Hill farms, mountain huts and building sites without a road need goods brought over the last few kilometres. A dealer who sells and services equipment for their carriers wants a battery-powered folding cargo hexacopter. One person takes it from a van, opens it on wet grass or gravel, hangs a crate beneath it and sends it off. Between flights that person changes the battery with cold hands. The dealer's own mechanics do the repairs, so a failed motor or its electronics should be replaced without opening the body.

It flies in showers and dust. The operators already own chargers for 44.4 V packs. The dealer expects to take 300 a year. It is a middle-priced product: cost matters, but less than weight.

The maker is a light-alloy machining and fabrication shop. It can pay for only a handful of simple moulds, and it has no autoclave.

| Target or limit | Value |
|---|---|
| Cargo, slung from four points | 20 kg; 22 kg at most |
| Flight time without cargo | 20 minutes |
| Mass ready to fly, without cargo | 21.8 kg |
| Supply | 44.4 V |
| Spread with blades turning | 2,700 mm at most |
| Folded, standing on its feet | 1,200 x 1,200 x 800 mm at most |
| Crate that must pass between the feet, under the load points | 350 mm wide, 300 mm high |
| Storage and transport | -20 to 40 °C |
| Folding and battery change | By hand, without tools |

# The design

**What six rotors must lift**

My mass estimate with the battery is 24.9 kg, before wires. That is over the limit, and I return to it below, but I size everything for it. With 20 kg of cargo the weight is 44.9 x 9.81 = 440 N, or 73 N per rotor.

The rotors stand 850 mm from the centre, and on a hexagon that is also the distance between neighbours. Large discs save power, but 34 inch propellers (864 mm) would strike each other. At 560 mm, ideal hover power would rise by 680/560, or 21%. I take 680 mm, which leaves 170 mm between discs and a spread of 2,380 mm.

Ideal hover power for 440 N on 2.18 m² of disc is 4.0 kW. If 64% of the battery's power ends up as useful lift, the draw is 6.2 kW, or 140 A. A 22 Ah pack holds 977 Wh. Empty, the ideal power is 1.65 kW, so the same efficiency gives about 22 minutes. A 16 Ah pack saves 1 kg but gives only about 17, so the larger one goes in.

I expect loaded hover at 4,000 rpm and 2.2 N m. Gusts need a reserve of at least 1.5 times the weight. A 110 rpm/V winding can't give it: even without losses it turns at 4,884 rpm, and (4,884/4,000)² is 1.49. At 140 rpm/V, with 6.4 V lost, it reaches 5,300 rpm. That gives 1.75 times the weight, or 129 N per rotor, at 3.9 N m against the motor's lasting 4 N m.

**Folding a 1.8 m frame into a van**

The arms could fold down or sideways. With a joint 512 mm out, folding down turns the motors outward and makes the machine nearly 1,300 mm across. Moving the joint in cures that but hangs the motors low over wet grass. So the arms fold sideways, all the same way, through 130 degrees. With the blades swung back along the arms it measures about 1,070 x 1,030 mm.

At full throttle the joint carries 129 N x 0.338 m = 44 N m. Two 7075 sockets meet on flat faces 48 mm across, and a sleeve with an M50 x 1.5 thread draws them together. It unscrews in five turns, then slides back to free the hinge. The coiled hinge pin rubs enough to hold a folded arm. An O-ring under the sleeve resists creep, and a bonded ring keeps the sleeve on the arm.

The arms are bought carbon tubes, 40 mm outside and 37 inside. The same tube in aluminium would add about 1 kg over six arms. At the hub's edge the bending is 129 N x 0.765 m = 99 N m, or 59 MPa.

Two milled 6061 hub halves grip all six tubes over 43 mm. Their seats are cut in one set-up, so the arms share one plane. Flat plates with separate tube clamps would need less milling, but every arm's height would then depend on its own stack of parts. A dowel in each tube stops it from turning or pulling out.

**Feet, cargo and battery**

The cargo has to hang in the middle, so the feet stand wide. Four braces join neighbouring arms, and a leg hangs from each. Landing loads therefore go into the arms and not into the plastic body.

I allow three times the weight on landing, or 330 N per leg. The foot stands 211 mm to the side of the leg's top. A free leg of 20 x 1.5 mm tube would see 330 N x 0.211 m = 70 N m, or 185 MPa, where it leaves its socket, and a landing on two feet would double that and bend it. Skids, two U-shaped hangers and the cargo rack therefore tie the legs together. The worst sideways bending is then at the rack's clamp: 330 N x 92 mm = 30 N m, or 81 MPa. The legs are bent soft and then aged. Foam sleeves take the first contact with the ground.

The battery could ride on top, but it would cover the satellite receiver's sky. Inside, every change would open the rain shell. I put it in a drawer above the two rack rails, with four load eyes below them. To change it, the user pulls two plugs, lifts two sprung pins and draws the tray out to the rear. The guides have ramps and flared lips to help it back in.

An open hook would have to be shut with wire, and one forgotten wire could drop the crate. The load points are therefore closed eyes. Four slings come with the machine and count as cargo. Each ends in a 60 mm snap hook of 6 mm wire, whose sprung gate opens under the thumb and shuts by itself.

At 22 kg each eye carries 54 N. With the battery's share, a rail bends with about 9.8 N m, or 80 MPa beside a screw hole. The eyes end 353 mm above the ground and the snap hooks 305 mm, and at a height of 300 mm the legs leave 396 mm between them.

**Keeping the pods simple to repair**

Each pod carries its motor and speed controller. The controller has one plug below and one on top, so a mechanic unscrews the motor's bracket and changes it without touching the body. A bent 5052 bracket carries the motor on an extruded saddle.

I buy the stator and magnet ring and machine the base and bell. The shaft runs in two 6902 bearings: the lower takes the thrust, and the upper floats on a wave washer. The magnet ring is pressed 0.09 mm tight on a 104 mm spigot. Cooling by 40 degrees loses 104 x 40 x 11e-6 = 0.046 mm, so 0.044 mm of grip is left at -20 °C, less both parts' tolerances.

The blades are moulded in glass-filled nylon and pivot on shoulder screws, and spin throws them straight. Three rotors turn each way, so their torques cancel.

**Shells and wiring**

The few moulds go where they earn their cost: two body shells, the pod cap and the two hands of blade, plus simple tools for the rubber collars. Thermoformed shells would need cheaper tools, but their screw bosses would have to be bonded in. ASA stands sunlight and lets radio through. Foam seals the seam, rubber collars seal the arms, and membranes let the body breathe.

Two 25 mm² leads run from the plugs to a distribution board in the tail. Between battery and plugs, the pack's own leads lie in bows of 45 mm radius, since they flex at every change. Inside each arm a coil of slack feeds wire to the fold. The compass sits 120 mm ahead of the centre, away from the heavy power wires.

**Assembly**

Each arm is finished on the bench, from hinge to motor. Six arms go on the lower hub's dowels and the upper half is bolted down. The bottom shell, avionics and braces follow, then the landing gear, which is built as one unit. Its rack clamps are tightened last, once the rack has set their height and angle. Canopy, propellers and battery come at the end.

**Check against the brief**

- Cargo, 20 kg and 22 kg at most: to be tested. With 22 kg the rails see about 80 MPa in hover and 135 MPa at full throttle, below the 240 MPa at which 6061-T6 yields; fatigue at their screw holes is still to be worked out. The lift needs a thrust stand, and a sum for thin mountain air, as the blades work near stall in loaded hover.
- Flight time, 20 minutes empty: to be tested; I estimate 22, but that drains the pack. With the usual fifth held back it is 18, a miss that needs a larger pack or less weight. With 20 kg I expect only 9.5, again drained; the range in kilometres has yet to be calculated.
- Mass, 21.8 kg: missed, at an estimated 24.9 kg before wires. The smaller pack would recover 1 kg and lose the flight time. Saving 3.1 kg and the weight of the wires elsewhere would take a smaller machine, so I must ask the dealer: may this one weigh more, or should it lift less?
- Supply, 44.4 V: met, by a 12S pack. The operators' chargers will need leads for its keyed plugs.
- Spread: met, 2,380 mm.
- Folded: met, about 1,070 x 1,030 x 716 mm.
- Crate: met, with 396 mm between the legs, 353 mm under the eyes and 305 mm under the snap hooks. On wet grass the feet may sink those last 5 mm, so the hooks should be shorter.
- Storage at -20 to 40 °C: the magnet ring's fit holds at nominal size, with tolerances yet to be set; the battery and seals are to be tested.
- Showers and dust: to be tested, above all on the motors, which are open to the air.
- Repairs without opening the body: met, since motor and controller unplug at the pod. Once the arms have fuses, it stays met only if these can be changed from outside.
- Middle price at 300 a year: not costed. Five moulds, the collar tools and four extrusion dies must be priced.
- Taken from the van by one person: to be tried. Without its battery it still weighs about 19 kg, and it has no handles.
- By hand, without tools: met for blades, plugs and drawer, but not for the sleeves. Four screws hold a pack to its tray, so I supply every spare pack on a tray of its own. Keeping the joint faces shut at 44 N m takes about 5 kN, or 40 N m on the sleeve, far more than a hand gives. Wider faces would need less force but as much torque, so the sleeve needs a built-in lever, and then a test. For cold hands, the pins' 15 mm rings and the plugs' 12 mm grips must grow.

The main plugs carry 200 A lasting, or 8.9 kW. If less than 45% of the battery's power becomes lift, loaded hover overloads them, and a pessimistic estimate is 260 A. The thrust stand must settle this before any cargo flight.

The arms have no fuses of their own. The pack's fuse must pass the current of all six, so it protects one arm's wires poorly. This need is missed. Each arm's outlet on the distribution board needs a fuse that carries the 60 A its speed controller may draw, yet blows before shorted wires overheat. The board will have to grow for it, and the belly needs a sealed cover under the fuses, since a failed controller can blow one. I still have to find a fuse that can break the pack's short-circuit current at the 50.4 V of a full charge, compare its blowing time with what the wires bear, and lay out the board afresh above that cover. The model that follows has no arm fuses, and I can't release it for building until it has them. The landing gear needs drop tests, above all on one foot. There 4 x 81 = 324 MPa would bend the leg, so its wall must first be thicker.

design.py (build123d, millimetres) builds the pieces and their assembly, and ends with product, the parts list, where each made piece names the folder of its shop programs. Its other words: bodies: what moves as one, the first standing still; joins: how the copies of a body hold; joints: a tree, each at 0 in the pose drawn; stops: copies that meet at the end of a range; cables: drawn only; order: each copy with the way it comes from, and how far; show: about six seconds of the product at work; carries: the load of its use; yearly: how many are made in a year; spec: the ratings, loads, sizes and flows of such a product; drives: what moves each axis; tools: tool points with their payload; balances: it walks, flies, swims or balances. Part 1 of 4:

FILE: design.py
"""Folding cargo hexacopter, 1,700 mm motor diagonal, 20 kg payload. The nose points to -y."""
import functools
import math

from build123d import *


# Fasteners
PITCH = {2.5: 0.45, 3: 0.5, 4: 0.7, 6: 1}
CLEAR = {3: 3.4, 4: 4.5}
CAP_HEAD = {2.5: (4.5, 2), 3: (5.5, 2.5), 4: (7, 3)}  # ISO 4762: across, key
BUTTON_HEAD = {3: (5.7, 1.65, 2), 4: (7.6, 2.2, 2.5), 6: (10.5, 3.3, 4)}  # ISO 7380: across, high, key
LOCK_NUT = {3: (5.5, 2.4, 4), 4: (7, 3.2, 5)}  # ISO 10511: across flats, hexagon's height, height
SUNK_HEAD, SUNK_BELOW = 8.96, 0.2  # ISO 10642 M4
BOLT_HOLE = 3.2  # for M3 cross bolts
SLIP, TUBE_PLAY, LEAD = 0.1, 0.2, 0.5  # play between machined faces; play of a drawn tube in its socket; lead-in chamfer
SMALL_LEAD = 0.4  # lead-in of pin holes and of the tongue
PIN_PRESS = 0.02  # a dowel's hole is reamed this much under size
RIVET_D, RIVET_HOLE, RIVET_HEAD, RIVET_BULB, RIVET_SINK = 3.2, 3.3, 6.7, 4.6, 120  # ISO 15983, ISO 15984

# Layout
ARM_Z, ROTOR_R = 590, 850
ARMS = [60 * k for k in range(6)]
TUBE_D, TUBE_BORE = 40, 37

# Body, about the point where the arms' axes meet
WALL, DRAFT, SEAM, RIM_SEAL_T = 2.5, 2, 2, 3
# Half the plan from nose to tail: x, y of the rim's control point, height of the canopy's shoulder, x, y of its crease, depth of the bottom shell's wall
PLAN = [(0, -216, 9, 0, -129, 25), (12, -216, 9, 8, -128, 25), (25, -215, 9, 16, -126, 25), (40, -209, 11, 23, -122, 25), (48, -193, 17, 29, -118, 26),
        (56, -179, 26, 34, -114, 28), (70, -165, 35, 39, -109, 31), (102, -133, 38, 45, -103, 34), (116, -119, 29, 50, -96, 34), (128, -107, 24, 54, -90, 33),
        (140, -100, 22, 58, -83, 32), (141, -87, 26, 61, -75, 32), (128, -72, 45, 66, -62, 35), (119, -46, 55, 73, -40, 37), (120, -16, 55, 80, -14, 37),
        (120, 16, 55, 86, 16, 37), (119, 46, 53, 91, 44, 37), (128, 70, 43, 96, 68, 36), (141, 87, 36, 99, 88, 34), (140, 112, 36, 102, 110, 34),
        (129, 136, 42, 104, 128, 36), (113, 152, 43, 95, 141, 37), (81, 184, 43, 66, 169, 38), (67, 198, 42, 54, 181, 39), (53, 212, 41, 42, 190, 40),
        (33, 215, 41, 28, 192, 40), (16, 215, 41, 14, 192, 40), (0, 215, 41, 0, 192, 40)]
CROWN = [(-140, 72), (-110, 84), (-80, 86.5), (-50, 84), (-20, 79), (30, 71), (90, 63), (140, 57), (190, 49), (220, 42)]  # y, z along the middle
CROWN_R, FLANK_BULGE = 500, 0.08  # camber across the crown; swell of the flank over its rise
SHOULDER_R, CREASE_R, BILGE_R = 9, 3, 6
FLOOR_Z, FLOOR_HALF = -42, 104
# Where each arm leaves the body: distance from the centre, and the wall's skew
COLLAR_SKEW = 15
COLLARS = {0: (120, 0), 60: (194, -1), 120: (194, 1), 180: (120, 0), 240: (172, -1), 300: (172, 1)}
COLLAR_D, COLLAR_L, COLLAR_BEAD_D, COLLAR_BEAD_L, COLLAR_SQUEEZE = 46, 6, 51, 3, 0.5
SHELL_SCREWS = [(s * x, y) for x, y in ((22, -188), (116, -92), (120, 98), (46, 192)) for s in (1, -1)]
WELL_D, HUB_WELL_D, WELL_WALL, BOSS_D, BOSS_DRAFT, LIMITER_D = 7, 9, 1.8, 8, 0.7, 5.5
INSERT_D, INSERT_L = 4, 6  # heat-set insert M3
RIB_T, RIB_H, RIBS_Y, RIBS_X = 1.5, 7, (-60, 0, 60, 96), (-62, 62)
VENT_W, VENT_L, VENT_PITCH, VENT_SLOTS, VENTS = 2, 26, 4.5, 7, [(22, -84), (-22, -84)]
MEMBRANE = (36, 33, 0.3)
GLAND_D, GLAND_HOLE, GLAND_H, GLAND_THREAD, GLAND_NUT_T, GLAND_AF, GLAND_NUT_AF = 16, 16.2, 23, 7, 5, 19, 22  # M16 x 1.5
GLANDS, LEAD_PADS, MAIN_LEAD_D = [(-92, 81), (-92, 107)], [(13, 127), (-13, 127)], 10
GLAND_RING, GLAND_SEAL, GLAND_SEAL_Z = (GLAND_AF, GLAND_D, 1), (13.2, MAIN_LEAD_D, 14), 5  # outside, inside, high, as squeezed
POST_D, POST_HOLE = 6, 2.4  # for 3 mm tapping screws
LENS_W, LENS_H, LENS_T, LENS_Z, WINDOW_W, WINDOW_H = 54, 22, 2, -28, 46, 8

# Hub and avionics
HUB_R, HUB_W, HUB_H, HUB_GAP, HUB_WELL, HUB_FILLET = 85, 58, 23, 1, 84, 8
HUB_ROOT_BOLT, HUB_TIP_BOLT, HUB_PIN_R, HUB_PIN_D, HUB_PIN_L, HUB_TAP = 51, (78, 24.5), 64, 4, 8, 9
HUB_RELIEF_R, HUB_RELIEF_Y, HUB_RELIEF_FILLET, HUB_FLANGE = 57, 19, 6.5, 13  # between the tube seats the hub is milled down to a flange
STANDOFF_AT, STANDOFF_L, STANDOFF_STUD, STANDOFF_AF = (65, 24.5), 30, 6, 5.5
PLATE_T, DECK = 2, [(18, -136), (61, -56), (61, 56)]
DECK_SLOT, DECK_SLOT_X = (14, 50), 46
MODULE_Z, MODULE_PLATE, MODULE_SCREWS = -12, [(30, -104), (56, -150), (34, -174)], [(24, -111), (-24, -111), (47, -149), (-47, -149)]
TAPE_T = 1
CONTROLLER, SATELLITE_D, SATELLITE_H, SATELLITE_Y = (54, 72, 16), 54, 15, -120  # the compass stands as far from the power wires as the canopy allows
SATELLITE_SCREWS, SATELLITE_TAP = [(15, 8), (-15, 8)], 8
ANTENNA, ANTENNAS, COAX_D, COAX_X = (48, 8, 0.5), [(0, -120, 0), (84, -48, 90)], 1.2, 9  # x, y, angle: they look down through the floor, square to each other
POWER_MODULE, POWER_MODULE_AT, RECEIVER, RECEIVER_AT = (32, 44, 14), (-18, -146), (28, 42, 13), (18, -146)
BOARD_T, BOARD_HOLE = 1.6, 3.2
POWER_BOARD_T, POWER_BOARD_Z, POWER_BOARD = 2.4, -14, [(32, 103), (62, 155), (62, 172)]
POWER_BOARD_SCREWS = [(27, 109), (-27, 109), (56, 166), (-56, 166)]
ARM_OUTLETS, ARM_CONNECTOR, MODULE_OUTLET = [(x, 156) for x in (40, 24, -24, -40, -8, 8)], (10.3, 21, 30), (0, 108.5)  # XT90, XT30
LEAD_HOLE, OUTLET_PIN_HOLE, OUTLET_PIN_PITCH = 7.5, 6, 11
LAMP_BOARD, LAMP_BOARD_Y, LAMP_BOARD_Z, LAMP_SCREW = (52, 22), 191, -32, (21, 0)

# Fold joint, about the middle of its two faces
FOLD_R, FOLD_ANGLE = 512, 130
SOCKET_D, PILOT_D = 44, 48
CABLE_BORE, CABLE_WAY_D, CABLE_WAY_Y, CABLE_WAY_FILLET, CABLE_MOUTH = 22, 36, 6, 6.5, 1
ARM_WIRES = [(4.5, -70, (2.3, -1)), (4.5, -110, (-2.3, -1)), (2.4, 90, (0, 2))]  # plus, minus and CAN: diameter, angle in the coil, place in the fold's braid
BRAID_D, SLACK_R, SLACK_FROM, SLACK_PITCH, SLACK_TURNS = 11, 9, 55, 85, 4  # a coil, formed before the harness is drawn in, twists the pair and pays out 60 mm for the fold
BUNG_D, BUNG_T, BUNG_GRIP = 38, 3, 0.2
INNER_END, INNER_DEPTH, OUTER_END, OUTER_DEPTH, HEAD_L = -64, 40, 66, 44, 10
THREAD_D, THREAD_PITCH, THREAD_FROM, THREAD_TO = 50, 1.5, -27, -19.5  # M50 x 1.5
HINGE_X, HINGE_Y, PIN_D, HINGE_PIN_L, PIN_SPRING, PIN_WALL = -6, 17.5, 5, 24, 0.06, 0.9  # ISO 8750
FORK_W, FORK_DEPTH, TONGUE_W, TONGUE_R = 14, 19, 13.8, 5
PIN_FLAT_Y, PIN_FLAT_L, FOLD_FILLET = 10, 12, 3.5
INNER_RIVET_X, OUTER_RIVET_X, RIVET_BELOW = -56, 31, 0.4
SEAL_X, SEAL_GROOVE_W, SEAL_GROOVE_D, SEAL_CORD, SEAL_LEAD_L, SEAL_LEAD_ANGLE = 13.5, 2.2, 42, 1.5, 1.8, 20
SLEEVE_D, SLEEVE_RIBS, SLEEVE_RIB_H, SLEEVE_NECK_D, SLEEVE_TAIL_D = 55, 36, 0.6, 47, 48
SLEEVE_GRIP_END, SLEEVE_CONE_END, SLEEVE_END, SLEEVE_TRAVEL, SLEEVE_PLAY = 12, 16, 22, 40, 0.3
PILOT_PLAY = 0.15
STOP_RING_D, STOP_RING_L = 46.5, 4
STOP_RING_SEAT = 43.2

# Pod, about the point where the rotor's axis meets the arm's
SADDLE_FROM, SADDLE_TO, SADDLE_D, TUBE_END = -57, 43, 45, 36
SADDLE_TOP, SADDLE_DECK_T, SADDLE_WEB, LIP_IN, LIP_OUT, LIP_TOP, DECK_FILLET = 22.5, 3, 21, 24.5, 29.3, 35, 4.5
POD_SCREWS_X, POD_SCREW_WAYS = (-47, 21), [(0, 1, 0), (0, -1, 0), (0, 0, -1)]
POD_SCREW_HOLE, POD_CABLE_D, SADDLE_END_BORE = 2.8, 25, 39.3
POD_PLUG_H, POD_PLUG_IN = 21.5, 10
BRACKET_FROM, BRACKET_TO, BRACKET_W, BRACKET_T, BRACKET_BEND, BRACKET_TOP, BRACKET_FOOT = -45, 33, 65, 3, 3, 52, 20
BRACKET_SCREWS_X, BRACKET_SCREW_Z, BRACKET_WINDOW = (-31, 24), 30, (18, 23, 45)  # window: long, from y on top, down to z
ESC_FROM, ESC_TO, ESC_W, ESC_TOP, ESC_WAIST, ESC_BOX = -85, 54, 48, 50, 46, (-106, -89, 40)
ESC_NOSE_W, ESC_SCREWS, ESC_EAR, ESC_TAP = 40, [(-36, 18), (10, -18)], 3, 6
ESC_RIBS, ESC_RIB_PITCH, ESC_RIBS_X, ESC_GROOVE, ESC_CASE_SCREW = 7, 5, -66, (2, 0.6, 21), (48, 28)  # groove: wide, deep, high
PHASE_D, PHASES_Y, PHASE_Z, PHASE_BUSH, PHASE_BUSH_Z = 4.5, (-5, 0, 5), 41.5, (18.4, 10.4, 5), 48.5
TROUGH_FROM, TROUGH_TO, TROUGH_W, TROUGH_Z, DRAIN_D, MOTOR_PLUG, MOTOR_PLUG_IN = -76, -18, 27, 37, 3, (8, 22, 18), 7
CAP_FACE = [(58, 23), (58, 7), (53.5, -11), (46, -23)]  # x, z
CAP_WALL, CAP_SPIGOT, CAP_RIB = 2, 6, 1

# Motor: stator 9616, bearings 6902
MOTOR_D, RING_BORE, RING_FROM, RING_TO = 110, 104, 54, 78
RING_NOTCH = (8, 1.5)  # wide, high
STATOR_D, STATOR_BORE, STATOR_Z, STATOR_H, SLOTS, POLES, AIR_GAP = 96, 64, 57, 16, 36, 40, 0.5
YOKE_D, TOOTH_W, COIL_W, COIL_TURNS_H, MAGNET_W = 72, 3, 5.8, 2.5, 6.4
BASE_D, BASE_HUB_D, BASE_TOP, BASE_SHOULDER_D, BASE_SEAT_TOP = 69, 35, 80, 25, 68
BASE_PCD, BASE_TAP, BASE_WINDOW_W, BASE_WINDOW_PCD, BASE_WINDOW_L = 50, 8.5, 10, 47, 24
SHAFT_D, BEARING_D, BEARING_W, BEARING_SPLIT, LOWER_BEARING_Z = 15, 28, 7, 19.2, 58
BEARING_SEAT, BEARING_SLIDE = BEARING_D - 0.02, BEARING_D + 0.02  # N7 for the lower bearing, which takes the thrust; G7 for the upper, which floats
PRELOAD_D, PRELOAD_BORE, PRELOAD_T, PRELOAD_H = 27.6, 23, 0.3, 1.4  # wave washer, as fitted
SHAFT_HEAD_D, SHAFT_HEAD_H, SHAFT_PRESS, SHAFT_TAP, SPACER_D = 20, 1.7, 0.04, 12, 18
SHAFT_END = LOWER_BEARING_Z + 0.5  # short of the inner ring, so that the washer clamps the rings
WASHER_D, WASHER_BORE, WASHER_T = 18, 6.4, 1.6  # ISO 7093 M6
BELL_FOOT, BELL_ROOF, BELL_RIM, BELL_TOP, BELL_FLAT_D, BELL_ROOM_D, BELL_BOSS_D = 73.5, 81, 83.5, 88, 56, 98, 18
BELL_POCKET, BELL_POCKET_Z = (46, 84), 83.2  # its outer wall takes the putty that balances the rotor to G2.5
BELL_VENTS, BELL_VENT_D, BELL_VENT_H, BELL_VENT_AT = 18, 14, 3.5, (46.7, 57.3)  # each vent is a round cut from within and one from without
BELL_SPIGOT = RING_BORE + 0.09  # pressed into the magnet ring, and still 0.04 tight at -20 C

# Propeller
PIVOT_R, ROOT_D, PROP_DISC_D, PROP_BASE_T, PROP_SQUARE, PEDESTAL_Z = 47, 28, 50, 4, 27, 104
SHOULDER_D, SHOULDER_L, TOP_PLATE_T, TOP_PLATE_WAIST, TOP_PLATE_SLOT = 8, 20, 3, 19.5, (18, 20, 7)  # ISO 7379 8 x 20, M6; slot: place, long, wide
SHOULDER_SEAT, SHOULDER_FIT = 4, 0.03  # the shoulder, f9, stands in a bored seat, which keeps the blade's pull off the thread
PROP_POST_D, LUG_X, LUG, LUG_TOP, PROP_FILLET = 7, 24, (5, 17), 113, 6
THRUST_WASHER, WAVE_GAP, BLADE_SWING = (16, 8.4, 1.6), 0.6, 130.5
WAVE_D, WAVE_BORE = 14, 8.2  # wave washer for an 8 mm shaft
PROP_POSE = 91.5
ROOT_GROOVE, ROOT_WEB = (7.5, 11), 3.6
DIMPLES, DIMPLE_W = [(21, 5.5, 1.8, 28), (21, 1.5, 1.5, 32), (17.5, -2.5, 0.5, 22)], 2.6  # x, y, height of the crest, length
# The blade's control sections from the pivot: distance, chord, thickness, pitch angle, height
BLADE = [(11, 16, 10, 0, 0), (20, 16, 9.5, 8, 0), (22, 41, 3, 20, -0.5), (40, 36, 3.8, 19, 0), (80, 29, 3.8, 17, -0.5), (150, 28, 3, 14, -2), (230, 22, 2.4, 12, -4),
         (292, 22, 2, 11, -5), (293, 10, 1.7, 10, -5)]
AEROFOIL = [(0.5, 0), (0.5, 0.5), (0.2, 0.8), (-0.2, 0.35), (-0.5, 0.45), (-0.5, 0)]  # control points, in shares of chord and thickness
CAMBER = 0.13  # of the control points

# Arm clamps and braces
BAND_R, BAND_W, BAND_D, CLAMP_L, CLAMP_HALF = 246, 6, 45, 20, 32.5
FORK_TOP, FORK_FOOT, BRACE_Z, EYE_GAP, EYE_T, EYE_D, EYE_SLOT_Y = -7, -25, -15, 8, 7.9, 13, 22
EYE_R, EYE_Y, PINCH_HALF, PINCH_FOOT, PINCH_X, PINCH_Z, SLIT, CLAMP_FILLET = 241, 27, 8, -34.5, 0, -31, 2, 3.2
BRACE_D, BRACE_WALL, BRACE_END_D, BRACE_END_FROM, BRACE_END_TO, BRACE_SEAT, BRACE_BOLT = 16, 2, 20, 13, 31, 16, 24
LEG_SOCKET_AT, LEG_SOCKET_D, LEG_SOCKET_TOP, LEG_SOCKET_FOOT, LEG_SEAT, LEG_BOLT = 47.5, 24, 12, -40, -12, -28

# Landing gear
LEG_D, LEG_WALL, LEG_BEND, KNEE_Z, SKID_X, CORNER_Y, SKID_HALF = 20, 1.5, 50, 461, 278, 333, 136
FOAM_D, FOAM_BORE, FOAM_STRAIGHT = 40, 18, 63
COUPLER_D, COUPLER_L, COUPLER_LUG, COUPLER_SCREW_Z, COUPLER_SCREW_PITCH, COUPLER_SLIT = 28, 22, (10.5, -15.5), -12.3, 11, 8
SPIGOT_D, SPIGOT_L, SPIGOT_BORE = 16.7, 60, 13
HANGER_D, HANGER_Z, HANGER_Y, HANGER_TOP, HANGER_SPLAY, HANGER_BEND, HANGER_HOLE, HANGER_HOLE_Y = 18, 434, 114, 516, 6, 36, 5, 68
HANGER_CLAMP_Z, HANGER_CLAMP_H, HANGER_CLAMP_W, HANGER_BOLT_Z = 497, 22, 24, 10
RACK_Z, RACK_D, RACK_WALL, RAIL_X = 392, 14, 2.5, 85
CROSS_RING_D, CROSS_RING_T, CROSS_BOSS, CROSS_BOSS_Z, CROSS_EAR = 26, 10, (14, 32, 19), (-5, 16), (21, 6, 17)  # boss: from, to, wide; ear: end, half width, screw
CROSS_SEAT, CROSS_BOLT = 18, 25
CROSS_BORE, CROSS_SLIT = LEG_D + 0.4, 3  # the open ring passes the leg's bends
TEE_L, TEE_FROM, TEE_WING, TEE_WING_H, TEE_TO, TEE_BOSS, TEE_SEAT, TEE_SCREW, TEE_BOLT, TEE_FILLET = 54, 5, 13, 12, 32, 18, 15, 21, 24, 3
GUIDE_FRONT, GUIDE_REAR, GUIDE_BOLTS_Y = -90, 113, (-72, 88)
GUIDE_IN, GUIDE_OUT, GUIDE_FOOT, GUIDE_BED, GUIDE_LIP_IN, GUIDE_TOP, GUIDE_WALL = -6, 17, 5, 13, 5, 21.6, 2.5
RAMP_L, RAMP_ANGLE, RAMP_SHELF_L, RAMP_NOTCH, LIP_FLARE = 18, 20, 8, (8, 6), 3  # lead-in from the rail up to the bed; notch: wide, long
TRAY_PLAY, TRAY_SIDE_PLAY, TRAY_NOTCH, TRAY_TAPER = 0.6, 0.8, 4, (4, 12)
TRAY_T, TRAY_FRONT, TRAY_REAR, TRAY_LIP_W, TRAY_LIP_H, TRAY_HOLE, TRAY_HOLE_Z, TRAY_HOLES = 2, -100, 121, 114, 17, 4.5, 11, 13
TRAY_PITCH, TRAY_ROWS, TRAY_PULL = 8.6, [(-56, 52, 13), (26, 70, 13), (94, 24, 18)], (30, 16, 3)  # rows: y, long, slots; pull: wide, long, rim
RING_PIN_X, RING_PIN_Y, RING_PIN_D, RING_PIN_LIFT, RING_D, PLUNGER_H, PLUNGER_THREAD = 95.5, 106, 3, 5, 16, 8.5, 6
LOAD_EYE_Y, LOAD_EYE_W, LOAD_EYE_H, LOAD_EYE_T, LOAD_EYE_TAP = 27, 20, 34, 10, 12.5
LOAD_EYE_WEB, LOAD_EYE_FRONT, LOAD_EYE_HOLE = 8, 4, (-15, -33)  # hole: top, bottom. It is closed all round, for the sprung snap hook on the sling
BATTERY_W, BATTERY_FRONT, BATTERY_REAR, BATTERY_H, BUMPER_W = 156, -96, 77, 105, 26
BATTERY_RECESS = (62, 68, 17, 38)  # in the rear face: x from and to, z from and to
BATTERY_SCREWS = [(x, y) for x in (68, -68) for y in (-40, 62)]
BATTERY_LEAD_X, BATTERY_LEAD_Z, BATTERY_LEAD_PITCH = -68, 83, 11  # where the leads leave the rear face
BOW_R = 4.5 * MAIN_LEAD_D  # they run to their plugs in a wide bow, which flexes as plugs and drawer are pulled
PLUG_D, PLUG_OUT, PLUG_PITCH, SOCKET_BACK, SOCKET_FACE, PLUG_BACK = 16, 14, 21, -16, 11, 23  # about the holder's middle
PLUG_WAIST, CONTACT_D, CONTACT_BACK, NOSE_D, NOSE_L, PLUG_PULL = 14.8, 8, 2, 11, 14, 17
PLUG_KEYS, PLUG_KEY = {"plus": 2, "minus": 3}, (2, 0.8)  # neither plug enters the other's socket; key: wide, high
HOLDER, HOLDER_R, HOLDER_Y, HOLDER_SCREW_PITCH, HOLDER_TAP = (24, 18, 42), 9, -18.5, 8, 8

# Worked out
SKID_Z = FOAM_D / 2
SHOULDER_FOOT = PEDESTAL_Z - SHOULDER_SEAT
PROP_TOP = SHOULDER_FOOT + SHOULDER_L
ROOT_FOOT = PEDESTAL_Z + THRUST_WASHER[2]
ROOT_T = PROP_TOP - TOP_PLATE_T - WAVE_GAP - ROOT_FOOT
BRACE_HALF = EYE_R * math.sin(math.radians(30)) - EYE_Y * math.cos(math.radians(30))
BRACE_OUT = EYE_R * math.cos(math.radians(30)) + EYE_Y * math.sin(math.radians(30))
LEG_X, LEG_Y, _ = Vector(BRACE_OUT, LEG_SOCKET_AT).rotate(Axis.Z, 30)
LEG_TOP = ARM_Z + BRACE_Z + LEG_SEAT
KNEE, CORNER = Vector(LEG_X, LEG_Y, KNEE_Z), Vector(SKID_X, CORNER_Y, SKID_Z)
LEG_UP = (KNEE - CORNER).normalized()
CROSS_X, CROSS_Y, _ = CORNER + LEG_UP * ((RACK_Z - SKID_Z) / LEG_UP.Z)
CROSS_TILT = math.degrees(math.asin(-LEG_UP.X))
HANGER_SPAN = LEG_Y - HANGER_Y
TRAY_Z = RACK_Z + GUIDE_BED
GUIDE_ROOF = GUIDE_BED + TRAY_T + TRAY_PLAY
TRAY_HALF = RAIL_X + GUIDE_OUT - GUIDE_WALL - TRAY_SIDE_PLAY
LOAD_SCREW_Y = LOAD_EYE_Y + LOAD_EYE_WEB / 2
DECK_Z = HUB_FLANGE + STANDOFF_L
SPACER_L = BASE_TOP - LOWER_BEARING_Z - 2 * BEARING_W
PRELOAD_Z = BASE_TOP - BEARING_W - PRELOAD_H
HINGE_FLAT = HINGE_Y + TONGUE_R
RAMP_END, RAMP_SLOPE = GUIDE_REAR + RAMP_L, math.tan(math.radians(RAMP_ANGLE))
RIVET_SLOPE = math.tan(math.radians(RIVET_SINK / 2))
UP, DOWN = (Align.CENTER, Align.CENTER, Align.MIN), (Align.CENTER, Align.CENTER, Align.MAX)


def turned(x, y, angle):
    return tuple(Vector(x, y).rotate(Axis.Z, angle))[:2]


def both_sides(half):
    return [*half, *((-x, y) for x, y in reversed(half))]


ROOT_BOLTS = [turned(HUB_ROOT_BOLT, 0, a + 30) for a in ARMS]
TIP_BOLTS = [turned(HUB_TIP_BOLT[0], s * HUB_TIP_BOLT[1], a) for a in ARMS for s in (1, -1)]
BELLY_SCREWS = [turned(HUB_ROOT_BOLT, 0, a) for a in (30, 150, 210, 330)]
STANDOFFS = [turned(STANDOFF_AT[0], s * STANDOFF_AT[1], a) for a, s in ((60, -1), (120, 1), (240, -1), (300, 1), (240, 1), (300, -1))]
BASE_SCREWS = [turned(BASE_PCD / 2, 0, 45 + 90 * k) for k in range(4)]
PROP_SCREWS = [(x * PROP_SQUARE / 2, y * PROP_SQUARE / 2) for x, y in ((1, 1), (-1, 1), (-1, -1), (1, -1))]


def bore(at, along, d, depth, mode=Mode.SUBTRACT):
    """A flat-bottomed hole in the piece that is being built."""
    add(Solid.make_cylinder(d / 2, depth, Plane(at, z_dir=along)), mode=mode)


def cross_hole(at, along, d, length=100):
    bore(Vector(at) - Vector(along).normalized() * length / 2, along, d, length)


def lead_in(at, along, d, size=LEAD):
    add(Solid.make_cone(d / 2 + size, d / 2 - size, 2 * size, Plane(at, z_dir=along)), mode=Mode.SUBTRACT)


def tapped(at, along, d, depth):
    """A blind thread, drilled three pitches deeper."""
    bore(at, along, d, depth)
    bore(at, along, d - PITCH[d], depth + 3 * PITCH[d])


def outline(points, plane=Plane.XY):
    with BuildSketch(plane, mode=Mode.PRIVATE) as sketch:
        with BuildLine():
            Polyline(*points, close=True)
        make_face()
    return sketch.sketch


def span(u0, u1, v0, v1):
    """A rectangle by its edges."""
    return Face(Wire.make_polygon([(min(u0, u1), min(v0, v1)), (max(u0, u1), min(v0, v1)), (max(u0, u1), max(v0, v1)), (min(u0, u1), max(v0, v1))]))


def block(x0, x1, y0, y1, z0, z1):
    return Solid.make_box(abs(x1 - x0), abs(y1 - y0), abs(z1 - z0), Plane((min(x0, x1), min(y0, y1), min(z0, z1))))


def drafted(x, y, z0, z1, d, draft=BOSS_DRAFT):
    """A boss or core pin, d across at z0, that widens toward z1."""
    return Solid.make_cone(d / 2, d / 2 + abs(z1 - z0) * math.tan(math.radians(draft)), abs(z1 - z0), Plane((x, y, z0), z_dir=(0, 0, z1 - z0)))


# Body

def half_ring(half):
    """The smooth curve from nose to tail that these control points draw; it ends square to the middle."""
    ends = [[Vector(0, (2 * a.Y + b.Y) / 3, (2 * a.Z + b.Z) / 3), (a * 2 + b) / 3] for a, b in (half[:2], half[:-3:-1])]
    return Edge.make_bspline([*ends[0], *half[1:-1], *ends[1][::-1]], [0] * 3 + list(range(len(half))) + [len(half) - 1] * 3, 3)


def ring(half):
    return Wire([half_ring(half), half_ring(half).mirror(Plane.YZ)])


def rim(inset, z):
    points = [Vector(row[0], row[1], z) for row in PLAN]
    around = [Vector(-points[1].X, points[1].Y, z), *points, Vector(-points[-2].X, points[-2].Y, z)]
    normals = [Vector(a.Y - b.Y, b.X - a.X).normalized() for a, b in zip(around, around[1:])]
    return [p + (m + n) * (inset / (1 + m.dot(n))) for p, m, n in zip(points, normals, normals[1:])]


@functools.cache
def spine():
    return Edge.make_spline([Vector(0, y, z) for y, z in CROWN]).positions([k / 200 for k in range(201)])


def on_crown(x, y, wall):
    a, b = next((a, b) for a, b in zip(spine(), spine()[1:]) if b.Y >= y)
    return Vector(x, y, a.Z + (b.Z - a.Z) * (y - a.Y) / (b.Y - a.Y) - x * x / (2 * CROWN_R) - wall)


def toward(a, b, distance):
    return a + (b - a).normalized() * min(distance, 0.7 * (b - a).length)


def blend(a, corner, b):
    return [a * (1 - t) ** 2 + corner * (2 * t * (1 - t)) + b * t * t for t in (0, 0.25, 0.5, 0.75, 1)]


def skinned(meridians):
    """A solid from bands lofted round the body; each meridian lists its points band by band."""
    bands = [list(zip(*band)) for band in zip(*meridians)]
    faces = [Shell.make_loft([Wire([half_ring(points)]) for points in band]).face() for band in bands]
    return Solid(Shell([Face(ring(bands[0][0])), *faces, *(face.mirror(Plane.YZ) for face in faces), Face(ring(bands[-1][-1]))])).fix()


@functools.cache
def canopy_form(wall=0.0, foot=SEAM / 2):
    """Side wall, shoulder, flank, crease and crown; with a wall, the room inside."""
    meridians, lean = [], math.tan(math.radians(DRAFT))
    middle, slope = on_crown(0, 60, wall), (on_crown(0, 65, 0).Z - on_crown(0, 55, 0).Z) / 10
    for k, (x, y, high, crease_x, crease_y, _) in enumerate(PLAN):
        pitch = math.atan2(on_crown(crease_x, crease_y, 0).Z - high, math.hypot(x - crease_x, y - crease_y))
        base = rim(wall + foot * lean, foot)[k]
        shoulder = rim(wall + high * lean, high - wall * (1 - math.sin(pitch)) / math.cos(pitch))[k]
        crease = on_crown(*tuple(toward(Vector(crease_x, crease_y), Vector(0, 0), wall * math.tan(pitch / 2)))[:2], wall)
        swell = (shoulder + crease) / 2 + Vector(0, 0, 2 * FLANK_BULGE * (crease.Z - shoulder.Z))
        edge = toward(crease, middle, CREASE_R)
        crown = [on_crown(*tuple(edge + (middle - edge) * (i / 8.3))[:2], wall) for i in range(9)]
        crown[-1] = Vector(crown[-1].X, crown[-1].Y, middle.Z + slope * (crown[-1].Y - middle.Y))
        a, b, c = toward(shoulder, base, SHOULDER_R - 0.6 * wall), toward(shoulder, swell, SHOULDER_R - 0.6 * wall), toward(crease, swell, CREASE_R)
        meridians.append([[base, a], blend(a, shoulder, b), blend(b, swell, c), blend(c, crease, crown[0]), crown])
    return skinned(meridians)


@functools.cache
def belly_form(wall=0.0, top=-SEAM / 2):
    """Side wall, bilge and the slope down to the flat floor; with a wall, the room inside."""
    meridians, lean = [], math.tan(math.radians(DRAFT))
    for k, (x, y, _, crease_x, crease_y, deep) in enumerate(PLAN):
        base, bilge = rim(wall - top * lean, top)[k], rim(wall + deep * lean, wall - deep)[k]
        floor = Vector(min(crease_x + (x - crease_x) * 0.4, FLOOR_HALF), crease_y + (y - crease_y) * 0.4 * (y > 0), FLOOR_Z + wall)
        a, b = toward(bilge, base, BILGE_R - 0.8 * wall), toward(bilge, floor, BILGE_R - 0.8 * wall)
        meridians.append([[base, a], blend(a, bilge, b), [b, floor]])
    return skinned(meridians)


def arm_notches(reach=30):
    return [Solid.make_cylinder(COLLAR_D / 2 - COLLAR_SQUEEZE, reach + 14, Plane((*turned(r - 14, 0, a), 0), x_dir=turned(0, 1, a), z_dir=turned(1, 0, a))) for a, (r, _) in COLLARS.items()]


def canopy_bosses():
    """Cored bosses for the inserts, which end inside the canopy's wall."""
    bosses = []
    for x, y in SHELL_SCREWS:
        boss = drafted(x, y, 0, 70, BOSS_D) - drafted(x, y, INSERT_L, 70, INSERT_D - 0.2, -BOSS_DRAFT) - Solid.make_cylinder(INSERT_D / 2, INSERT_L, Plane((x, y, 0)))
        bosses.append((boss & canopy_form(WALL / 2, -2)).solid())
    return bosses


def make_canopy():
    with BuildPart() as canopy:
        add(canopy_form())
        add(canopy_form(WALL, -1), mode=Mode.SUBTRACT)
        add(arm_notches(), mode=Mode.SUBTRACT)
        add(canopy_bosses())
    return canopy.part


def belly_wells():
    """Screw wells: x, y, top, bore, hole."""
    return [(x, y, 0, WELL_D, CLEAR[3]) for x, y in SHELL_SCREWS] + [(x, y, -HUB_H, HUB_WELL_D, LIMITER_D + SLIP) for x, y in BELLY_SCREWS]


def belly_posts():
    """x, y, top, and the thickness of what each carries."""
    lamp = [(s * LAMP_SCREW[0], LAMP_BOARD_Y + LAMP_SCREW[1], LAMP_BOARD_Z, BOARD_T) for s in (1, -1)]
    return [(x, y, POWER_BOARD_Z, POWER_BOARD_T) for x, y in POWER_BOARD_SCREWS] + [(x, y, MODULE_Z, PLATE_T) for x, y in MODULE_SCREWS] + lamp


def belly_inside():
    """Wells, posts and ribs, which end inside the bottom shell's wall."""
    towers = [drafted(x, y, top, FLOOR_Z, d + 2 * WELL_WALL) for x, y, top, d, _ in belly_wells()]
    towers += [drafted(x, y, top, FLOOR_Z, POST_D) - drafted(x, y, top, max(top - 14, FLOOR_Z + WALL), POST_HOLE, -0.5) for x, y, top, _ in belly_posts()]
    foot, top, tip = FLOOR_Z + WALL / 2, FLOOR_Z + WALL + RIB_H, RIB_T / 2 - RIB_H * math.tan(math.radians(1))
    section = lambda at: [(at - RIB_T / 2, foot), (at + RIB_T / 2, foot), (at + tip, top), (at - tip, top)]
    ribs = [Solid.extrude(outline(section(y), Plane.YZ.offset(RIBS_X[0])).face(), (RIBS_X[1] - RIBS_X[0], 0, 0)) for y in RIBS_Y]
    ribs += [Solid.extrude(outline(section(x), Plane.XZ.offset(-RIBS_Y[0])).face(), (0, RIBS_Y[-1] - RIBS_Y[0], 0)) for x in (*RIBS_X, 0)]
    return [(tower & belly_form(WALL / 2, 2)).solid() for tower in towers] + [ribs[0].fuse(*ribs[1:])]


def belly_openings():
    """What the mould's outer half forms: wells, screw holes, vent slots and gland holes."""
    cuts = [drafted(x, y, top - WALL, FLOOR_Z - 1, d) + drafted(x, y, top, top - WALL - 1, hole) for x, y, top, d, hole in belly_wells()]
    cuts += [drafted(x, y, FLOOR_Z + WALL, FLOOR_Z - 1, GLAND_HOLE) for x, y in GLANDS]
    slots = [(x + (k - VENT_SLOTS // 2) * VENT_PITCH, y) for x, y in VENTS for k in range(VENT_SLOTS)]
    return cuts + [block(x - VENT_W / 2, x + VENT_W / 2, y - VENT_L / 2, y + VENT_L / 2, FLOOR_Z - 1, FLOOR_Z + WALL) for x, y in slots]


def lens_place():
    return Pos(0, PLAN[-1][1] + LENS_Z * math.tan(math.radians(DRAFT)), LENS_Z) * Rot(-90 - DRAFT, 0, 0)


def lamp_window(reach=10):
    return block(-WINDOW_W / 2, WINDOW_W / 2, PLAN[-1][1] - 6, PLAN[-1][1] + reach, LENS_Z - WINDOW_H / 2, LENS_Z + WINDOW_H / 2)


def make_bottom_shell():
    with BuildPart() as shell:
        add(belly_form())
        add(belly_form(WALL, 1), mode=Mode.SUBTRACT)
        add([*arm_notches(), lamp_window()], mode=Mode.SUBTRACT)
        add(belly_inside())
        add(belly_openings(), mode=Mode.SUBTRACT)
    return shell.part


def rim_seal(between):
    """The length of rim seal that lies between two collars, toward that angle. The two rims together squeeze it by a third."""
    with BuildPart() as seal:
        band, end = Face(ring(rim(0, -RIM_SEAL_T / 2)), [ring(rim(WALL, -RIM_SEAL_T / 2))]), COLLAR_D / 2 - 2 * COLLAR_SQUEEZE
        extrude(band, amount=RIM_SEAL_T, dir=(0, 0, 1))
        for a in ARMS:
            add(block(0, 250, -end, end, -RIM_SEAL_T, RIM_SEAL_T).rotate(Axis.Z, a), mode=Mode.SUBTRACT)
    return max(seal.part.solids(), key=lambda s: s.center().normalized().dot(Vector(turned(1, 0, between))))


def make_nose_seal():
    return rim_seal(270)


def make_front_seal():
    return rim_seal(330)


def make_rear_seal():
    return rim_seal(30)


def make_tail_seal():
    return rim_seal(90)


def collar(skew):
    """Neck and bead round the tube along z; the wall's outer face passes through the origin."""
    wall = Plane((0, 0, 0), z_dir=(math.sin(math.radians(skew)), 0, math.cos(math.radians(skew))))
    with BuildPart() as part:
        Cylinder(COLLAR_BEAD_D / 2, 40)
        split(bisect_by=wall, keep=Keep.TOP)
        Cylinder(COLLAR_D / 2, 40)
        split(bisect_by=wall.offset(COLLAR_BEAD_L), keep=Keep.BOTTOM)
        split(bisect_by=wall.offset(-COLLAR_L), keep=Keep.TOP)
        fillet(part.faces().filter_by(GeomType.PLANE).sort_by(Axis.Z)[-1].edges(), 1.8)
        Cylinder(TUBE_D / 2 - COLLAR_SQUEEZE, 40, mode=Mode.SUBTRACT)
    return part.part


def make_side_collar():
    return collar(0)


def make_skew_collar():
    return collar(COLLAR_SKEW)


def make_tail_lens():
    with BuildPart() as lens:
        with BuildSketch():
            RectangleRounded(LENS_W, LENS_H, 2)
        extrude(amount=LENS_T)
        with BuildSketch():
            RectangleRounded(WINDOW_W - 0.6, WINDOW_H - 0.6, 2)
        extrude(amount=-1)  # locates in the window
    return lens.part


def make_vent_membrane():
    with BuildPart() as patch:
        Box(*MEMBRANE, align=UP)
    return patch.part


def hub_relief():
    """Between two tube seats, on the x axis."""
    half = lambda r: r * math.tan(math.radians(30)) - HUB_RELIEF_Y / math.cos(math.radians(30))
    with BuildSketch(mode=Mode.PRIVATE) as relief:
        add(outline([(r, s * half(r)) for r, s in ((HUB_RELIEF_R, 1), (HUB_RELIEF_R, -1), (HUB_R + 15, -1), (HUB_R + 15, 1))]))
        fillet(relief.vertices(), HUB_RELIEF_FILLET)
    return relief.sketch


def hub_plan():
    with BuildSketch(mode=Mode.PRIVATE) as star:
        for a in ARMS[:3]:
            Rectangle(2 * HUB_R, HUB_W, rotation=a)
        fillet(star.vertices().filter_by(lambda v: math.hypot(v.X, v.Y) < HUB_R), HUB_FILLET)
        fillet(star.vertices().filter_by(lambda v: math.hypot(v.X, v.Y) > HUB_R), 3)
    return star.sketch


def hub_half(side):
    with BuildPart() as half:
        extrude(Pos(0, 0, side * HUB_GAP / 2) * hub_plan(), amount=HUB_H - HUB_GAP / 2, dir=(0, 0, side))
        cross_hole((0, 0, 0), (0, 0, 1), HUB_WELL)
        for a in ARMS:
            bore((*turned(30, 0, a), 0), turned(1, 0, a), TUBE_D, HUB_R)
            extrude(Rot(0, 0, a + 30) * Pos(0, 0, side * HUB_FLANGE) * hub_relief(), amount=HUB_H, dir=(0, 0, side), mode=Mode.SUBTRACT)
    return half.part


def make_upper_hub():
    with BuildPart() as hub:
        add(hub_half(1))
        for x, y in ROOT_BOLTS + TIP_BOLTS:
            cross_hole((x, y, 0), (0, 0, 1), CLEAR[4])
        for x, y in STANDOFFS:
            tapped((x, y, HUB_FLANGE), (0, 0, -1), 3, STANDOFF_STUD + 1)
    return hub.part


def make_lower_hub():
    with BuildPart() as hub:
        add(hub_half(-1))
        for x, y in ROOT_BOLTS + TIP_BOLTS:
            cross_hole((x, y, 0), (0, 0, 1), 4 - PITCH[4])
            bore((x, y, -HUB_GAP / 2), (0, 0, -1), 4, HUB_TAP)
        for x, y in BELLY_SCREWS:
            bore((x, y, -HUB_H), (0, 0, 1), 4, HUB_TAP)
        for a in ARMS:
            cross_hole((*turned(HUB_PIN_R, 0, a), 0), (0, 0, 1), HUB_PIN_D - PIN_PRESS)
            lead_in((*turned(HUB_PIN_R, 0, a), -HUB_H), (0, 0, 1), HUB_PIN_D, SMALL_LEAD)  # the dowel is pressed until the ram lands on this face
    return hub.part


def make_controller_plate():
    with BuildPart() as plate:
        with BuildSketch() as sketch:
            add(outline(both_sides(DECK)))
            fillet(sketch.vertices(), 6)
            with Locations(*STANDOFFS, *[(x, SATELLITE_Y + y) for x, y in SATELLITE_SCREWS]):
                Circle(CLEAR[3] / 2, mode=Mode.SUBTRACT)
            with Locations((DECK_SLOT_X, 0), (-DECK_SLOT_X, 0)):
                SlotOverall(DECK_SLOT[1], DECK_SLOT[0], rotation=90, mode=Mode.SUBTRACT)
        extrude(amount=PLATE_T)
    return plate.part


def make_module_plate():
    with BuildPart() as plate:
        with BuildSketch() as sketch:
            add(outline(both_sides(MODULE_PLATE)))
            fillet(sketch.vertices(), 5)
            with Locations(*MODULE_SCREWS):
                Circle(CLEAR[3] / 2, mode=Mode.SUBTRACT)
        extrude(amount=PLATE_T)
    return plate.part


def make_distribution_board():
    with BuildPart() as board:
        with BuildSketch():
            add(outline(both_sides(POWER_BOARD)))
            with Locations(*POWER_BOARD_SCREWS):
                Circle(BOARD_HOLE / 2, mode=Mode.SUBTRACT)
            with Locations(*LEAD_PADS):
                Circle(LEAD_HOLE / 2, mode=Mode.SUBTRACT)
            with Locations(*ARM_OUTLETS), GridLocations(0, OUTLET_PIN_PITCH, 1, 2):
                Circle(OUTLET_PIN_HOLE / 2, mode=Mode.SUBTRACT)
        extrude(amount=POWER_BOARD_T)
    return board.part


def make_lamp_board():
    with BuildPart() as board:
        with BuildSketch():
            Rectangle(*LAMP_BOARD)
            with Locations(LAMP_SCREW, (-LAMP_SCREW[0], LAMP_SCREW[1])):
                Circle(BOARD_HOLE / 2, mode=Mode.SUBTRACT)
        extrude(amount=BOARD_T)
    return board.part


def cased(size, sockets):
    """A bought module with a row of sockets in each named side."""
    with BuildPart() as case:
        with BuildSketch():
            RectangleRounded(size[0], size[1], 4)
        extrude(amount=size[2])
        chamfer(case.edges().group_by(Axis.Z)[-1], 1.2)
        for x, y, count in sockets:
            with Locations(*[(x * size[0] / 2 + abs(y) * (k - (count - 1) / 2) * 12, y * size[1] / 2 + abs(x) * (k - (count - 1) / 2) * 12, size[2] / 2) for k in range(count)]):
                Box(8, 8, 4.5, mode=Mode.SUBTRACT)
    return case.part


def make_flight_controller():
    return cased(CONTROLLER, [(1, 0, 5), (-1, 0, 5), (0, -1, 1)])


def make_power_module():
    return cased(POWER_MODULE, [(0, 1, 2)])


def make_radio_receiver():
    with BuildPart() as receiver:
        add(cased(RECEIVER, [(0, 1, 1)]))
        for s in (1, -1):
            bore((s * COAX_X, RECEIVER[1] / 2, RECEIVER[2] / 2), (0, -1, 0), 3, 3)
    return receiver.part


def make_antenna():
    with BuildPart() as antenna:
        Box(*ANTENNA, align=UP)
    return antenna.part


def make_satellite_receiver():
    with BuildPart() as puck:
        Cylinder(SATELLITE_D / 2, SATELLITE_H, align=UP)
        fillet(puck.edges().group_by(Axis.Z)[-1], 5)
        for x, y in SATELLITE_SCREWS:
            bore((x, y, 0), (0, 0, 1), 3, SATELLITE_TAP)
    return puck.part


def keyed_plug(thick, wide, long):
    """Along z; two bevelled edges let it in one way only."""
    with BuildPart(mode=Mode.PRIVATE) as plug:
        Box(thick, wide, long, align=UP)
        chamfer(plug.edges().filter_by(Axis.Z).group_by(Axis.Y)[-1], 2.5)
    return plug.part


def make_arm_connector():
    return keyed_plug(*ARM_CONNECTOR)  # socket and plug as one


def make_foam_pad():
    with BuildPart() as pad:
        Box(25, 38, TAPE_T, align=UP)
    return pad.part


def make_cable_gland():
    """Its sealing ring lies on z = 0."""
    with BuildPart() as gland:
        revolve(section_z([(-GLAND_THREAD, 0), (-GLAND_THREAD, GLAND_D), (GLAND_RING[2], GLAND_D), (GLAND_RING[2], GLAND_AF - 0.6), (GLAND_H - 6, GLAND_AF - 0.6),
                           (GLAND_H - 2, GLAND_AF - 2.4), (GLAND_H, GLAND_AF - 5.6), (GLAND_H, 0)]), Axis.Z)
        add([hex_key(GLAND_AF, 5, 4), hex_key(GLAND_AF, 15, 9)])
        cross_hole((0, 0, 0), (0, 0, 1), MAIN_LEAD_D + 1.2)
        bore((0, 0, GLAND_SEAL_Z), (0, 0, 1), GLAND_SEAL[0], GLAND_SEAL[2])
    return gland.part  # body and dome nut as one


def make_gland_nut():
    with BuildPart() as nut:
        add(hex_key(GLAND_NUT_AF, 0, GLAND_NUT_T))
        Cylinder(GLAND_D / 2, GLAND_NUT_T, align=DOWN, mode=Mode.SUBTRACT)
    return nut.part


# Arms

def tube(d, wall, start, end, edge=0.0):
    """Along x."""
    with BuildPart() as part:
        with BuildSketch(Plane.YZ.offset(start)):
            Circle(d / 2)
            Circle(d / 2 - wall, mode=Mode.SUBTRACT)
        extrude(amount=end - start)
        if edge:
            chamfer(part.edges().filter_by(GeomType.CIRCLE).group_by(SortBy.RADIUS)[-1], edge)
    return part.part


def make_inner_tube():
    with BuildPart() as part:
        add(tube(TUBE_D, (TUBE_D - TUBE_BORE) / 2, HUB_WELL / 2 - FOLD_R, INNER_END + INNER_DEPTH))
        cross_hole((INNER_RIVET_X, 0, 0), (0, 1, 0), RIVET_HOLE)
        bore((HUB_PIN_R - FOLD_R, 0, 0), (0, 0, -1), HUB_PIN_D + SLIP, TUBE_D)
    return part.part


def make_root_bung():
    """Keeps what gets into an arm out of the body, and holds the wires."""
    with BuildPart() as bung:
        with BuildSketch():
            Circle(BUNG_D / 2)
            for d, angle, _ in ARM_WIRES:
                with Locations(turned(SLACK_R, 0, angle)):
                    Circle((d - BUNG_GRIP) / 2, mode=Mode.SUBTRACT)
        extrude(amount=BUNG_T)
    return bung.part  # knife-slit from each hole to the rim when it is fitted

def make_outer_tube():
    with BuildPart() as part:
        add(tube(TUBE_D, (TUBE_D - TUBE_BORE) / 2, FOLD_R + OUTER_END - OUTER_DEPTH - ROTOR_R, TUBE_END))
        cross_hole((FOLD_R + OUTER_RIVET_X - ROTOR_R, 0, 0), (0, 0, 1), RIVET_HOLE)
        bore((0, 0, 0), (0, 0, 1), POD_CABLE_D, TUBE_D)
        for x in POD_SCREWS_X:
            for way in POD_SCREW_WAYS:
                bore((x, 0, 0), way, POD_SCREW_HOLE, TUBE_D)
    return part.part


# Turned outlines: (place along the axis, diameter)
INNER_OUTSIDE = [(INNER_END, SOCKET_D), (THREAD_FROM, SOCKET_D), (THREAD_FROM, THREAD_D), (THREAD_TO - 1, THREAD_D), (THREAD_TO, PILOT_D), (-LEAD, PILOT_D), (0, PILOT_D - 2 * LEAD)]
INNER_INSIDE = [(INNER_END, TUBE_D + TUBE_PLAY + 2 * LEAD), (INNER_END + LEAD, TUBE_D + TUBE_PLAY), (INNER_END + INNER_DEPTH, TUBE_D + TUBE_PLAY), (INNER_END + INNER_DEPTH, CABLE_BORE), (0, CABLE_BORE)]
OUTER_OUTSIDE = [(OUTER_END, STOP_RING_SEAT - 2 * LEAD), (OUTER_END - LEAD, STOP_RING_SEAT), (OUTER_END - STOP_RING_L, STOP_RING_SEAT), (OUTER_END - STOP_RING_L, SOCKET_D),
                 (HEAD_L, SOCKET_D), (HEAD_L, PILOT_D), (HINGE_X - TONGUE_R - 1, PILOT_D)]
OUTER_INSIDE = [(OUTER_END, TUBE_D + TUBE_PLAY + 2 * LEAD), (OUTER_END - LEAD, TUBE_D + TUBE_PLAY), (OUTER_END - OUTER_DEPTH, TUBE_D + TUBE_PLAY), (OUTER_END - OUTER_DEPTH, CABLE_BORE), (HINGE_X - TONGUE_R - 1, CABLE_BORE)]
SLEEVE_OUTSIDE = [(SLEEVE_END, SLEEVE_TAIL_D - 1), (SLEEVE_END - 0.5, SLEEVE_TAIL_D), (SLEEVE_CONE_END, SLEEVE_TAIL_D), (SLEEVE_GRIP_END - 1, SLEEVE_D + 1), (THREAD_FROM, SLEEVE_D + 1)]
SLEEVE_THREAD_END, SLEEVE_RELIEF = THREAD_TO + 1.5, 3
SLEEVE_INSIDE = [(THREAD_FROM, THREAD_D + 2 * LEAD), (THREAD_FROM + LEAD, THREAD_D), (SLEEVE_THREAD_END, THREAD_D), (SLEEVE_THREAD_END, THREAD_D + 0.4),
                 (SLEEVE_THREAD_END + SLEEVE_RELIEF, THREAD_D + 0.4), (SLEEVE_THREAD_END + SLEEVE_RELIEF, PILOT_D + PILOT_PLAY), (HEAD_L, PILOT_D + PILOT_PLAY),
                 (HEAD_L, SOCKET_D + SLEEVE_PLAY + 2 * SEAL_LEAD_L * math.tan(math.radians(SEAL_LEAD_ANGLE))), (HEAD_L + SEAL_LEAD_L, SOCKET_D + SLEEVE_PLAY), (SLEEVE_END, SOCKET_D + SLEEVE_PLAY)]


def section_x(outside, inside):
    return outline([(x, d / 2) for x, d in outside + inside[::-1]])


def section_z(points):
    return outline([(d / 2, z) for z, d in points], Plane.XZ)


def cable_way():
    """Widens the bore on the side away from the hinge."""
    with BuildSketch(mode=Mode.PRIVATE) as room:
        Circle(CABLE_WAY_D / 2)
        add(span(CABLE_WAY_Y, PILOT_D, -PILOT_D, PILOT_D), mode=Mode.SUBTRACT)
        fillet(room.vertices(), CABLE_WAY_FILLET)
    return room.sketch


def cable_mouth(side):
    """Chamfers the cable way where it leaves the joint face; the socket lies on that side of it."""
    face = cable_way().face()
    rims = [Plane.YZ * face.outer_wire().offset_2d(CABLE_MOUTH), Plane.YZ.offset(side * CABLE_MOUTH) * face.outer_wire()]
    add(Solid.make_loft(rims, ruled=True), mode=Mode.SUBTRACT)
    lead_in((0, 0, 0), (side, 0, 0), CABLE_BORE, CABLE_MOUTH)


def make_inner_socket():
    with BuildPart() as socket:
        revolve(section_x(INNER_OUTSIDE, INNER_INSIDE), Axis.X)
        extrude(Plane.YZ * cable_way(), amount=INNER_END, mode=Mode.SUBTRACT)
        cable_mouth(-1)
        add(block(-FORK_DEPTH, 1, HINGE_FLAT, THREAD_D, -THREAD_D, THREAD_D), mode=Mode.SUBTRACT)  # the folded arm lands on this flat
        add(block(-FORK_DEPTH, 1, 0, THREAD_D, -FORK_W / 2, FORK_W / 2), mode=Mode.SUBTRACT)  # fork
        with BuildSketch(Plane.YZ) as flats:  # for the pin's ends
            for s in (1, -1):
                add(span(PIN_FLAT_Y, THREAD_D, s * HINGE_PIN_L / 2, s * THREAD_D))
            fillet(flats.vertices(), FOLD_FILLET)
        extrude(amount=-PIN_FLAT_L, mode=Mode.SUBTRACT)
        with BuildSketch():  # knuckle
            add(span(HINGE_X, 1, HINGE_Y, THREAD_D))
            with Locations((HINGE_X, HINGE_Y)):
                Circle(-HINGE_X, mode=Mode.SUBTRACT)
        extrude(amount=THREAD_D, both=True, mode=Mode.SUBTRACT)
        cross_hole((HINGE_X, HINGE_Y, 0), (0, 0, 1), PIN_D)
        lead_in((HINGE_X, HINGE_Y, HINGE_PIN_L / 2), (0, 0, -1), PIN_D, SMALL_LEAD)  # the pin is pressed until the ram lands on this flat
        cross_hole((INNER_RIVET_X, 0, 0), (0, 1, 0), RIVET_HOLE)
    return socket.part


def fold_stop():
    """The face of the outer socket that lands on the inner one when the arm is folded."""
    normal = Vector(turned(0, -1, -FOLD_ANGLE))
    return Plane(Vector(HINGE_X, HINGE_Y) - normal * TONGUE_R, x_dir=turned(-1, 0, -FOLD_ANGLE), z_dir=normal)


def on_stop(y):
    return fold_stop().origin + fold_stop().x_dir * ((y - fold_stop().origin.Y) / fold_stop().x_dir.Y)


def tongue_plan():
    with BuildSketch(mode=Mode.PRIVATE) as plan:
        add(span(HINGE_X, HEAD_L, HINGE_Y - TONGUE_R, HINGE_FLAT))
        with Locations((HINGE_X, HINGE_Y)):
            Circle(TONGUE_R)
            Circle(PIN_D / 2, mode=Mode.SUBTRACT)
    return plan.sketch


def tongue_chamfer(side):
    """What the lead-in takes from the tongue's round nose."""
    edge = outline([(TONGUE_R - 2 * SMALL_LEAD, side * (TONGUE_W / 2 + SMALL_LEAD)), (TONGUE_R + SMALL_LEAD, side * (TONGUE_W / 2 + SMALL_LEAD)),
                    (TONGUE_R + SMALL_LEAD, side * (TONGUE_W / 2 - 2 * SMALL_LEAD))], Plane.YZ)
    return Pos(HINGE_X, HINGE_Y) * Solid.revolve(edge.face(), 180, Axis.Z)


def make_outer_socket():
    with BuildPart() as waste:  # joint face and stop face on either side of the tongue
        with BuildSketch():
            add([span(-FORK_DEPTH, 0, -PILOT_D, PILOT_D), outline([on_stop(0), on_stop(PILOT_D), (-FORK_DEPTH, PILOT_D)])])
        extrude(amount=PILOT_D, both=True)
        extrude(tongue_plan(), amount=TONGUE_W / 2, both=True, mode=Mode.SUBTRACT)
    with BuildPart() as socket:
        revolve(section_x(OUTER_OUTSIDE, OUTER_INSIDE), Axis.X)
        revolve(span(SEAL_X - SEAL_GROOVE_W / 2, SEAL_X + SEAL_GROOVE_W / 2, SEAL_GROOVE_D / 2, PILOT_D), Axis.X, mode=Mode.SUBTRACT)
        add(waste.part, mode=Mode.SUBTRACT)
        extrude(Plane.YZ * cable_way(), amount=OUTER_END, mode=Mode.SUBTRACT)
        cable_mouth(1)
        add(block(0, HEAD_L, HINGE_FLAT, PILOT_D, -PILOT_D, PILOT_D), mode=Mode.SUBTRACT)  # clears the fork's floor when folded
        add([tongue_chamfer(s) for s in (1, -1)], mode=Mode.SUBTRACT)
        lead_in((HINGE_X, HINGE_Y, TONGUE_W / 2), (0, 0, -1), PIN_D, SMALL_LEAD)
        with Locations(*[Plane((OUTER_RIVET_X, 0, s * SOCKET_D / 2), z_dir=(0, 0, s)) for s in (1, -1)]):
            CounterSinkHole(RIVET_HOLE / 2, RIVET_HEAD / 2 + RIVET_BELOW * RIVET_SLOPE, 5, RIVET_SINK)
    return socket.part


def make_hinge_pin():
    """Sprung into all three holes. It stays in the longer one, the tongue's, and rubs in the cheeks with about 2 N m, which holds a folded arm."""
    with BuildPart() as pin:
        add(make_dowel(PIN_D + PIN_SPRING, HINGE_PIN_L))
        cross_hole((0, 0, 0), (0, 0, 1), PIN_D - 2 * PIN_WALL)
    return pin.part  # its coils are drawn as one wall


def sleeve_section():
    step = 360 / SLEEVE_RIBS
    return [turned(SLEEVE_D / 2 - low * SLEEVE_RIB_H, 0, (k + share) * step) for k in range(SLEEVE_RIBS) for share, low in ((-0.22, 0), (0.22, 0), (0.35, 1), (0.65, 1))]


def make_lock_sleeve():
    with BuildPart() as sleeve:
        extrude(outline(sleeve_section(), Plane.YZ.offset(THREAD_FROM)), amount=SLEEVE_END - THREAD_FROM)
        revolve(section_x(SLEEVE_OUTSIDE[::-1], SLEEVE_INSIDE), Axis.X, mode=Mode.INTERSECT)
        revolve(span(SLEEVE_CONE_END, SLEEVE_CONE_END + 2, SLEEVE_NECK_D / 2, SLEEVE_D), Axis.X, mode=Mode.SUBTRACT)
    return sleeve.part


def make_stop_ring():
    return tube(STOP_RING_D, (STOP_RING_D - STOP_RING_SEAT - SLIP) / 2, OUTER_END - STOP_RING_L, OUTER_END)


def make_sleeve_o_ring():
    with BuildPart() as seal:
        Torus((SEAL_GROOVE_D + SEAL_CORD) / 2, SEAL_CORD / 2)
    return seal.part


# Pods

def saddle_section():
    deck = SADDLE_TOP - SADDLE_DECK_T
    with BuildSketch(mode=Mode.PRIVATE) as section:
        Circle(SADDLE_D / 2)
        add(span(-LIP_OUT, LIP_OUT, deck, SADDLE_D), mode=Mode.SUBTRACT)
        add(outline(both_sides([(SADDLE_WEB, 0), (SADDLE_WEB, deck), (LIP_OUT, deck), (LIP_OUT, LIP_TOP), (LIP_IN, LIP_TOP), (LIP_IN, SADDLE_TOP)])))
    return section.sketch


def make_pod_saddle():
    with BuildPart() as saddle:
        extrude(Plane.YZ.offset(SADDLE_FROM) * saddle_section(), amount=SADDLE_TO - SADDLE_FROM)
        cross_hole((0, 0, 0), (1, 0, 0), SADDLE_END_BORE, 200)
        bore((SADDLE_FROM, 0, 0), (1, 0, 0), TUBE_D + TUBE_PLAY, TUBE_END - SADDLE_FROM)  # the tube stops on its floor
        lead_in((SADDLE_FROM, 0, 0), (1, 0, 0), TUBE_D + TUBE_PLAY)
        for x0, x1 in ((SADDLE_FROM, BRACKET_FROM), (BRACKET_TO, SADDLE_TO)):
            add(block(x0, x1, -BRACKET_W, BRACKET_W, SADDLE_TOP, LIP_TOP), mode=Mode.SUBTRACT)
        with BuildSketch(Plane.XY.offset(LIP_TOP)) as corners:
            for s in (1, -1):
                add([span(SADDLE_FROM - 20, BRACKET_FROM, s * LIP_IN, s * BRACKET_W), span(BRACKET_TO, SADDLE_TO + 20, s * LIP_IN, s * BRACKET_W)])
            fillet(corners.vertices(), DECK_FILLET)
        extrude(amount=-LIP_TOP, mode=Mode.SUBTRACT)
        bore((0, 0, 0), (0, 0, 1), POD_CABLE_D, SADDLE_D)
        for x in BRACKET_SCREWS_X:
            cross_hole((x, 0, BRACKET_SCREW_Z), (0, 1, 0), 4)
        for x, y in ESC_SCREWS:
            tapped((x, y, SADDLE_TOP), (0, 0, -1), 3, ESC_TAP)
        for x in POD_SCREWS_X:
            for way in POD_SCREW_WAYS:
                bore((x, 0, 0), way, 2.5, SADDLE_D)  # the screws' tips stand in the tube's holes: they clock the saddle and back up its bond
    return saddle.part
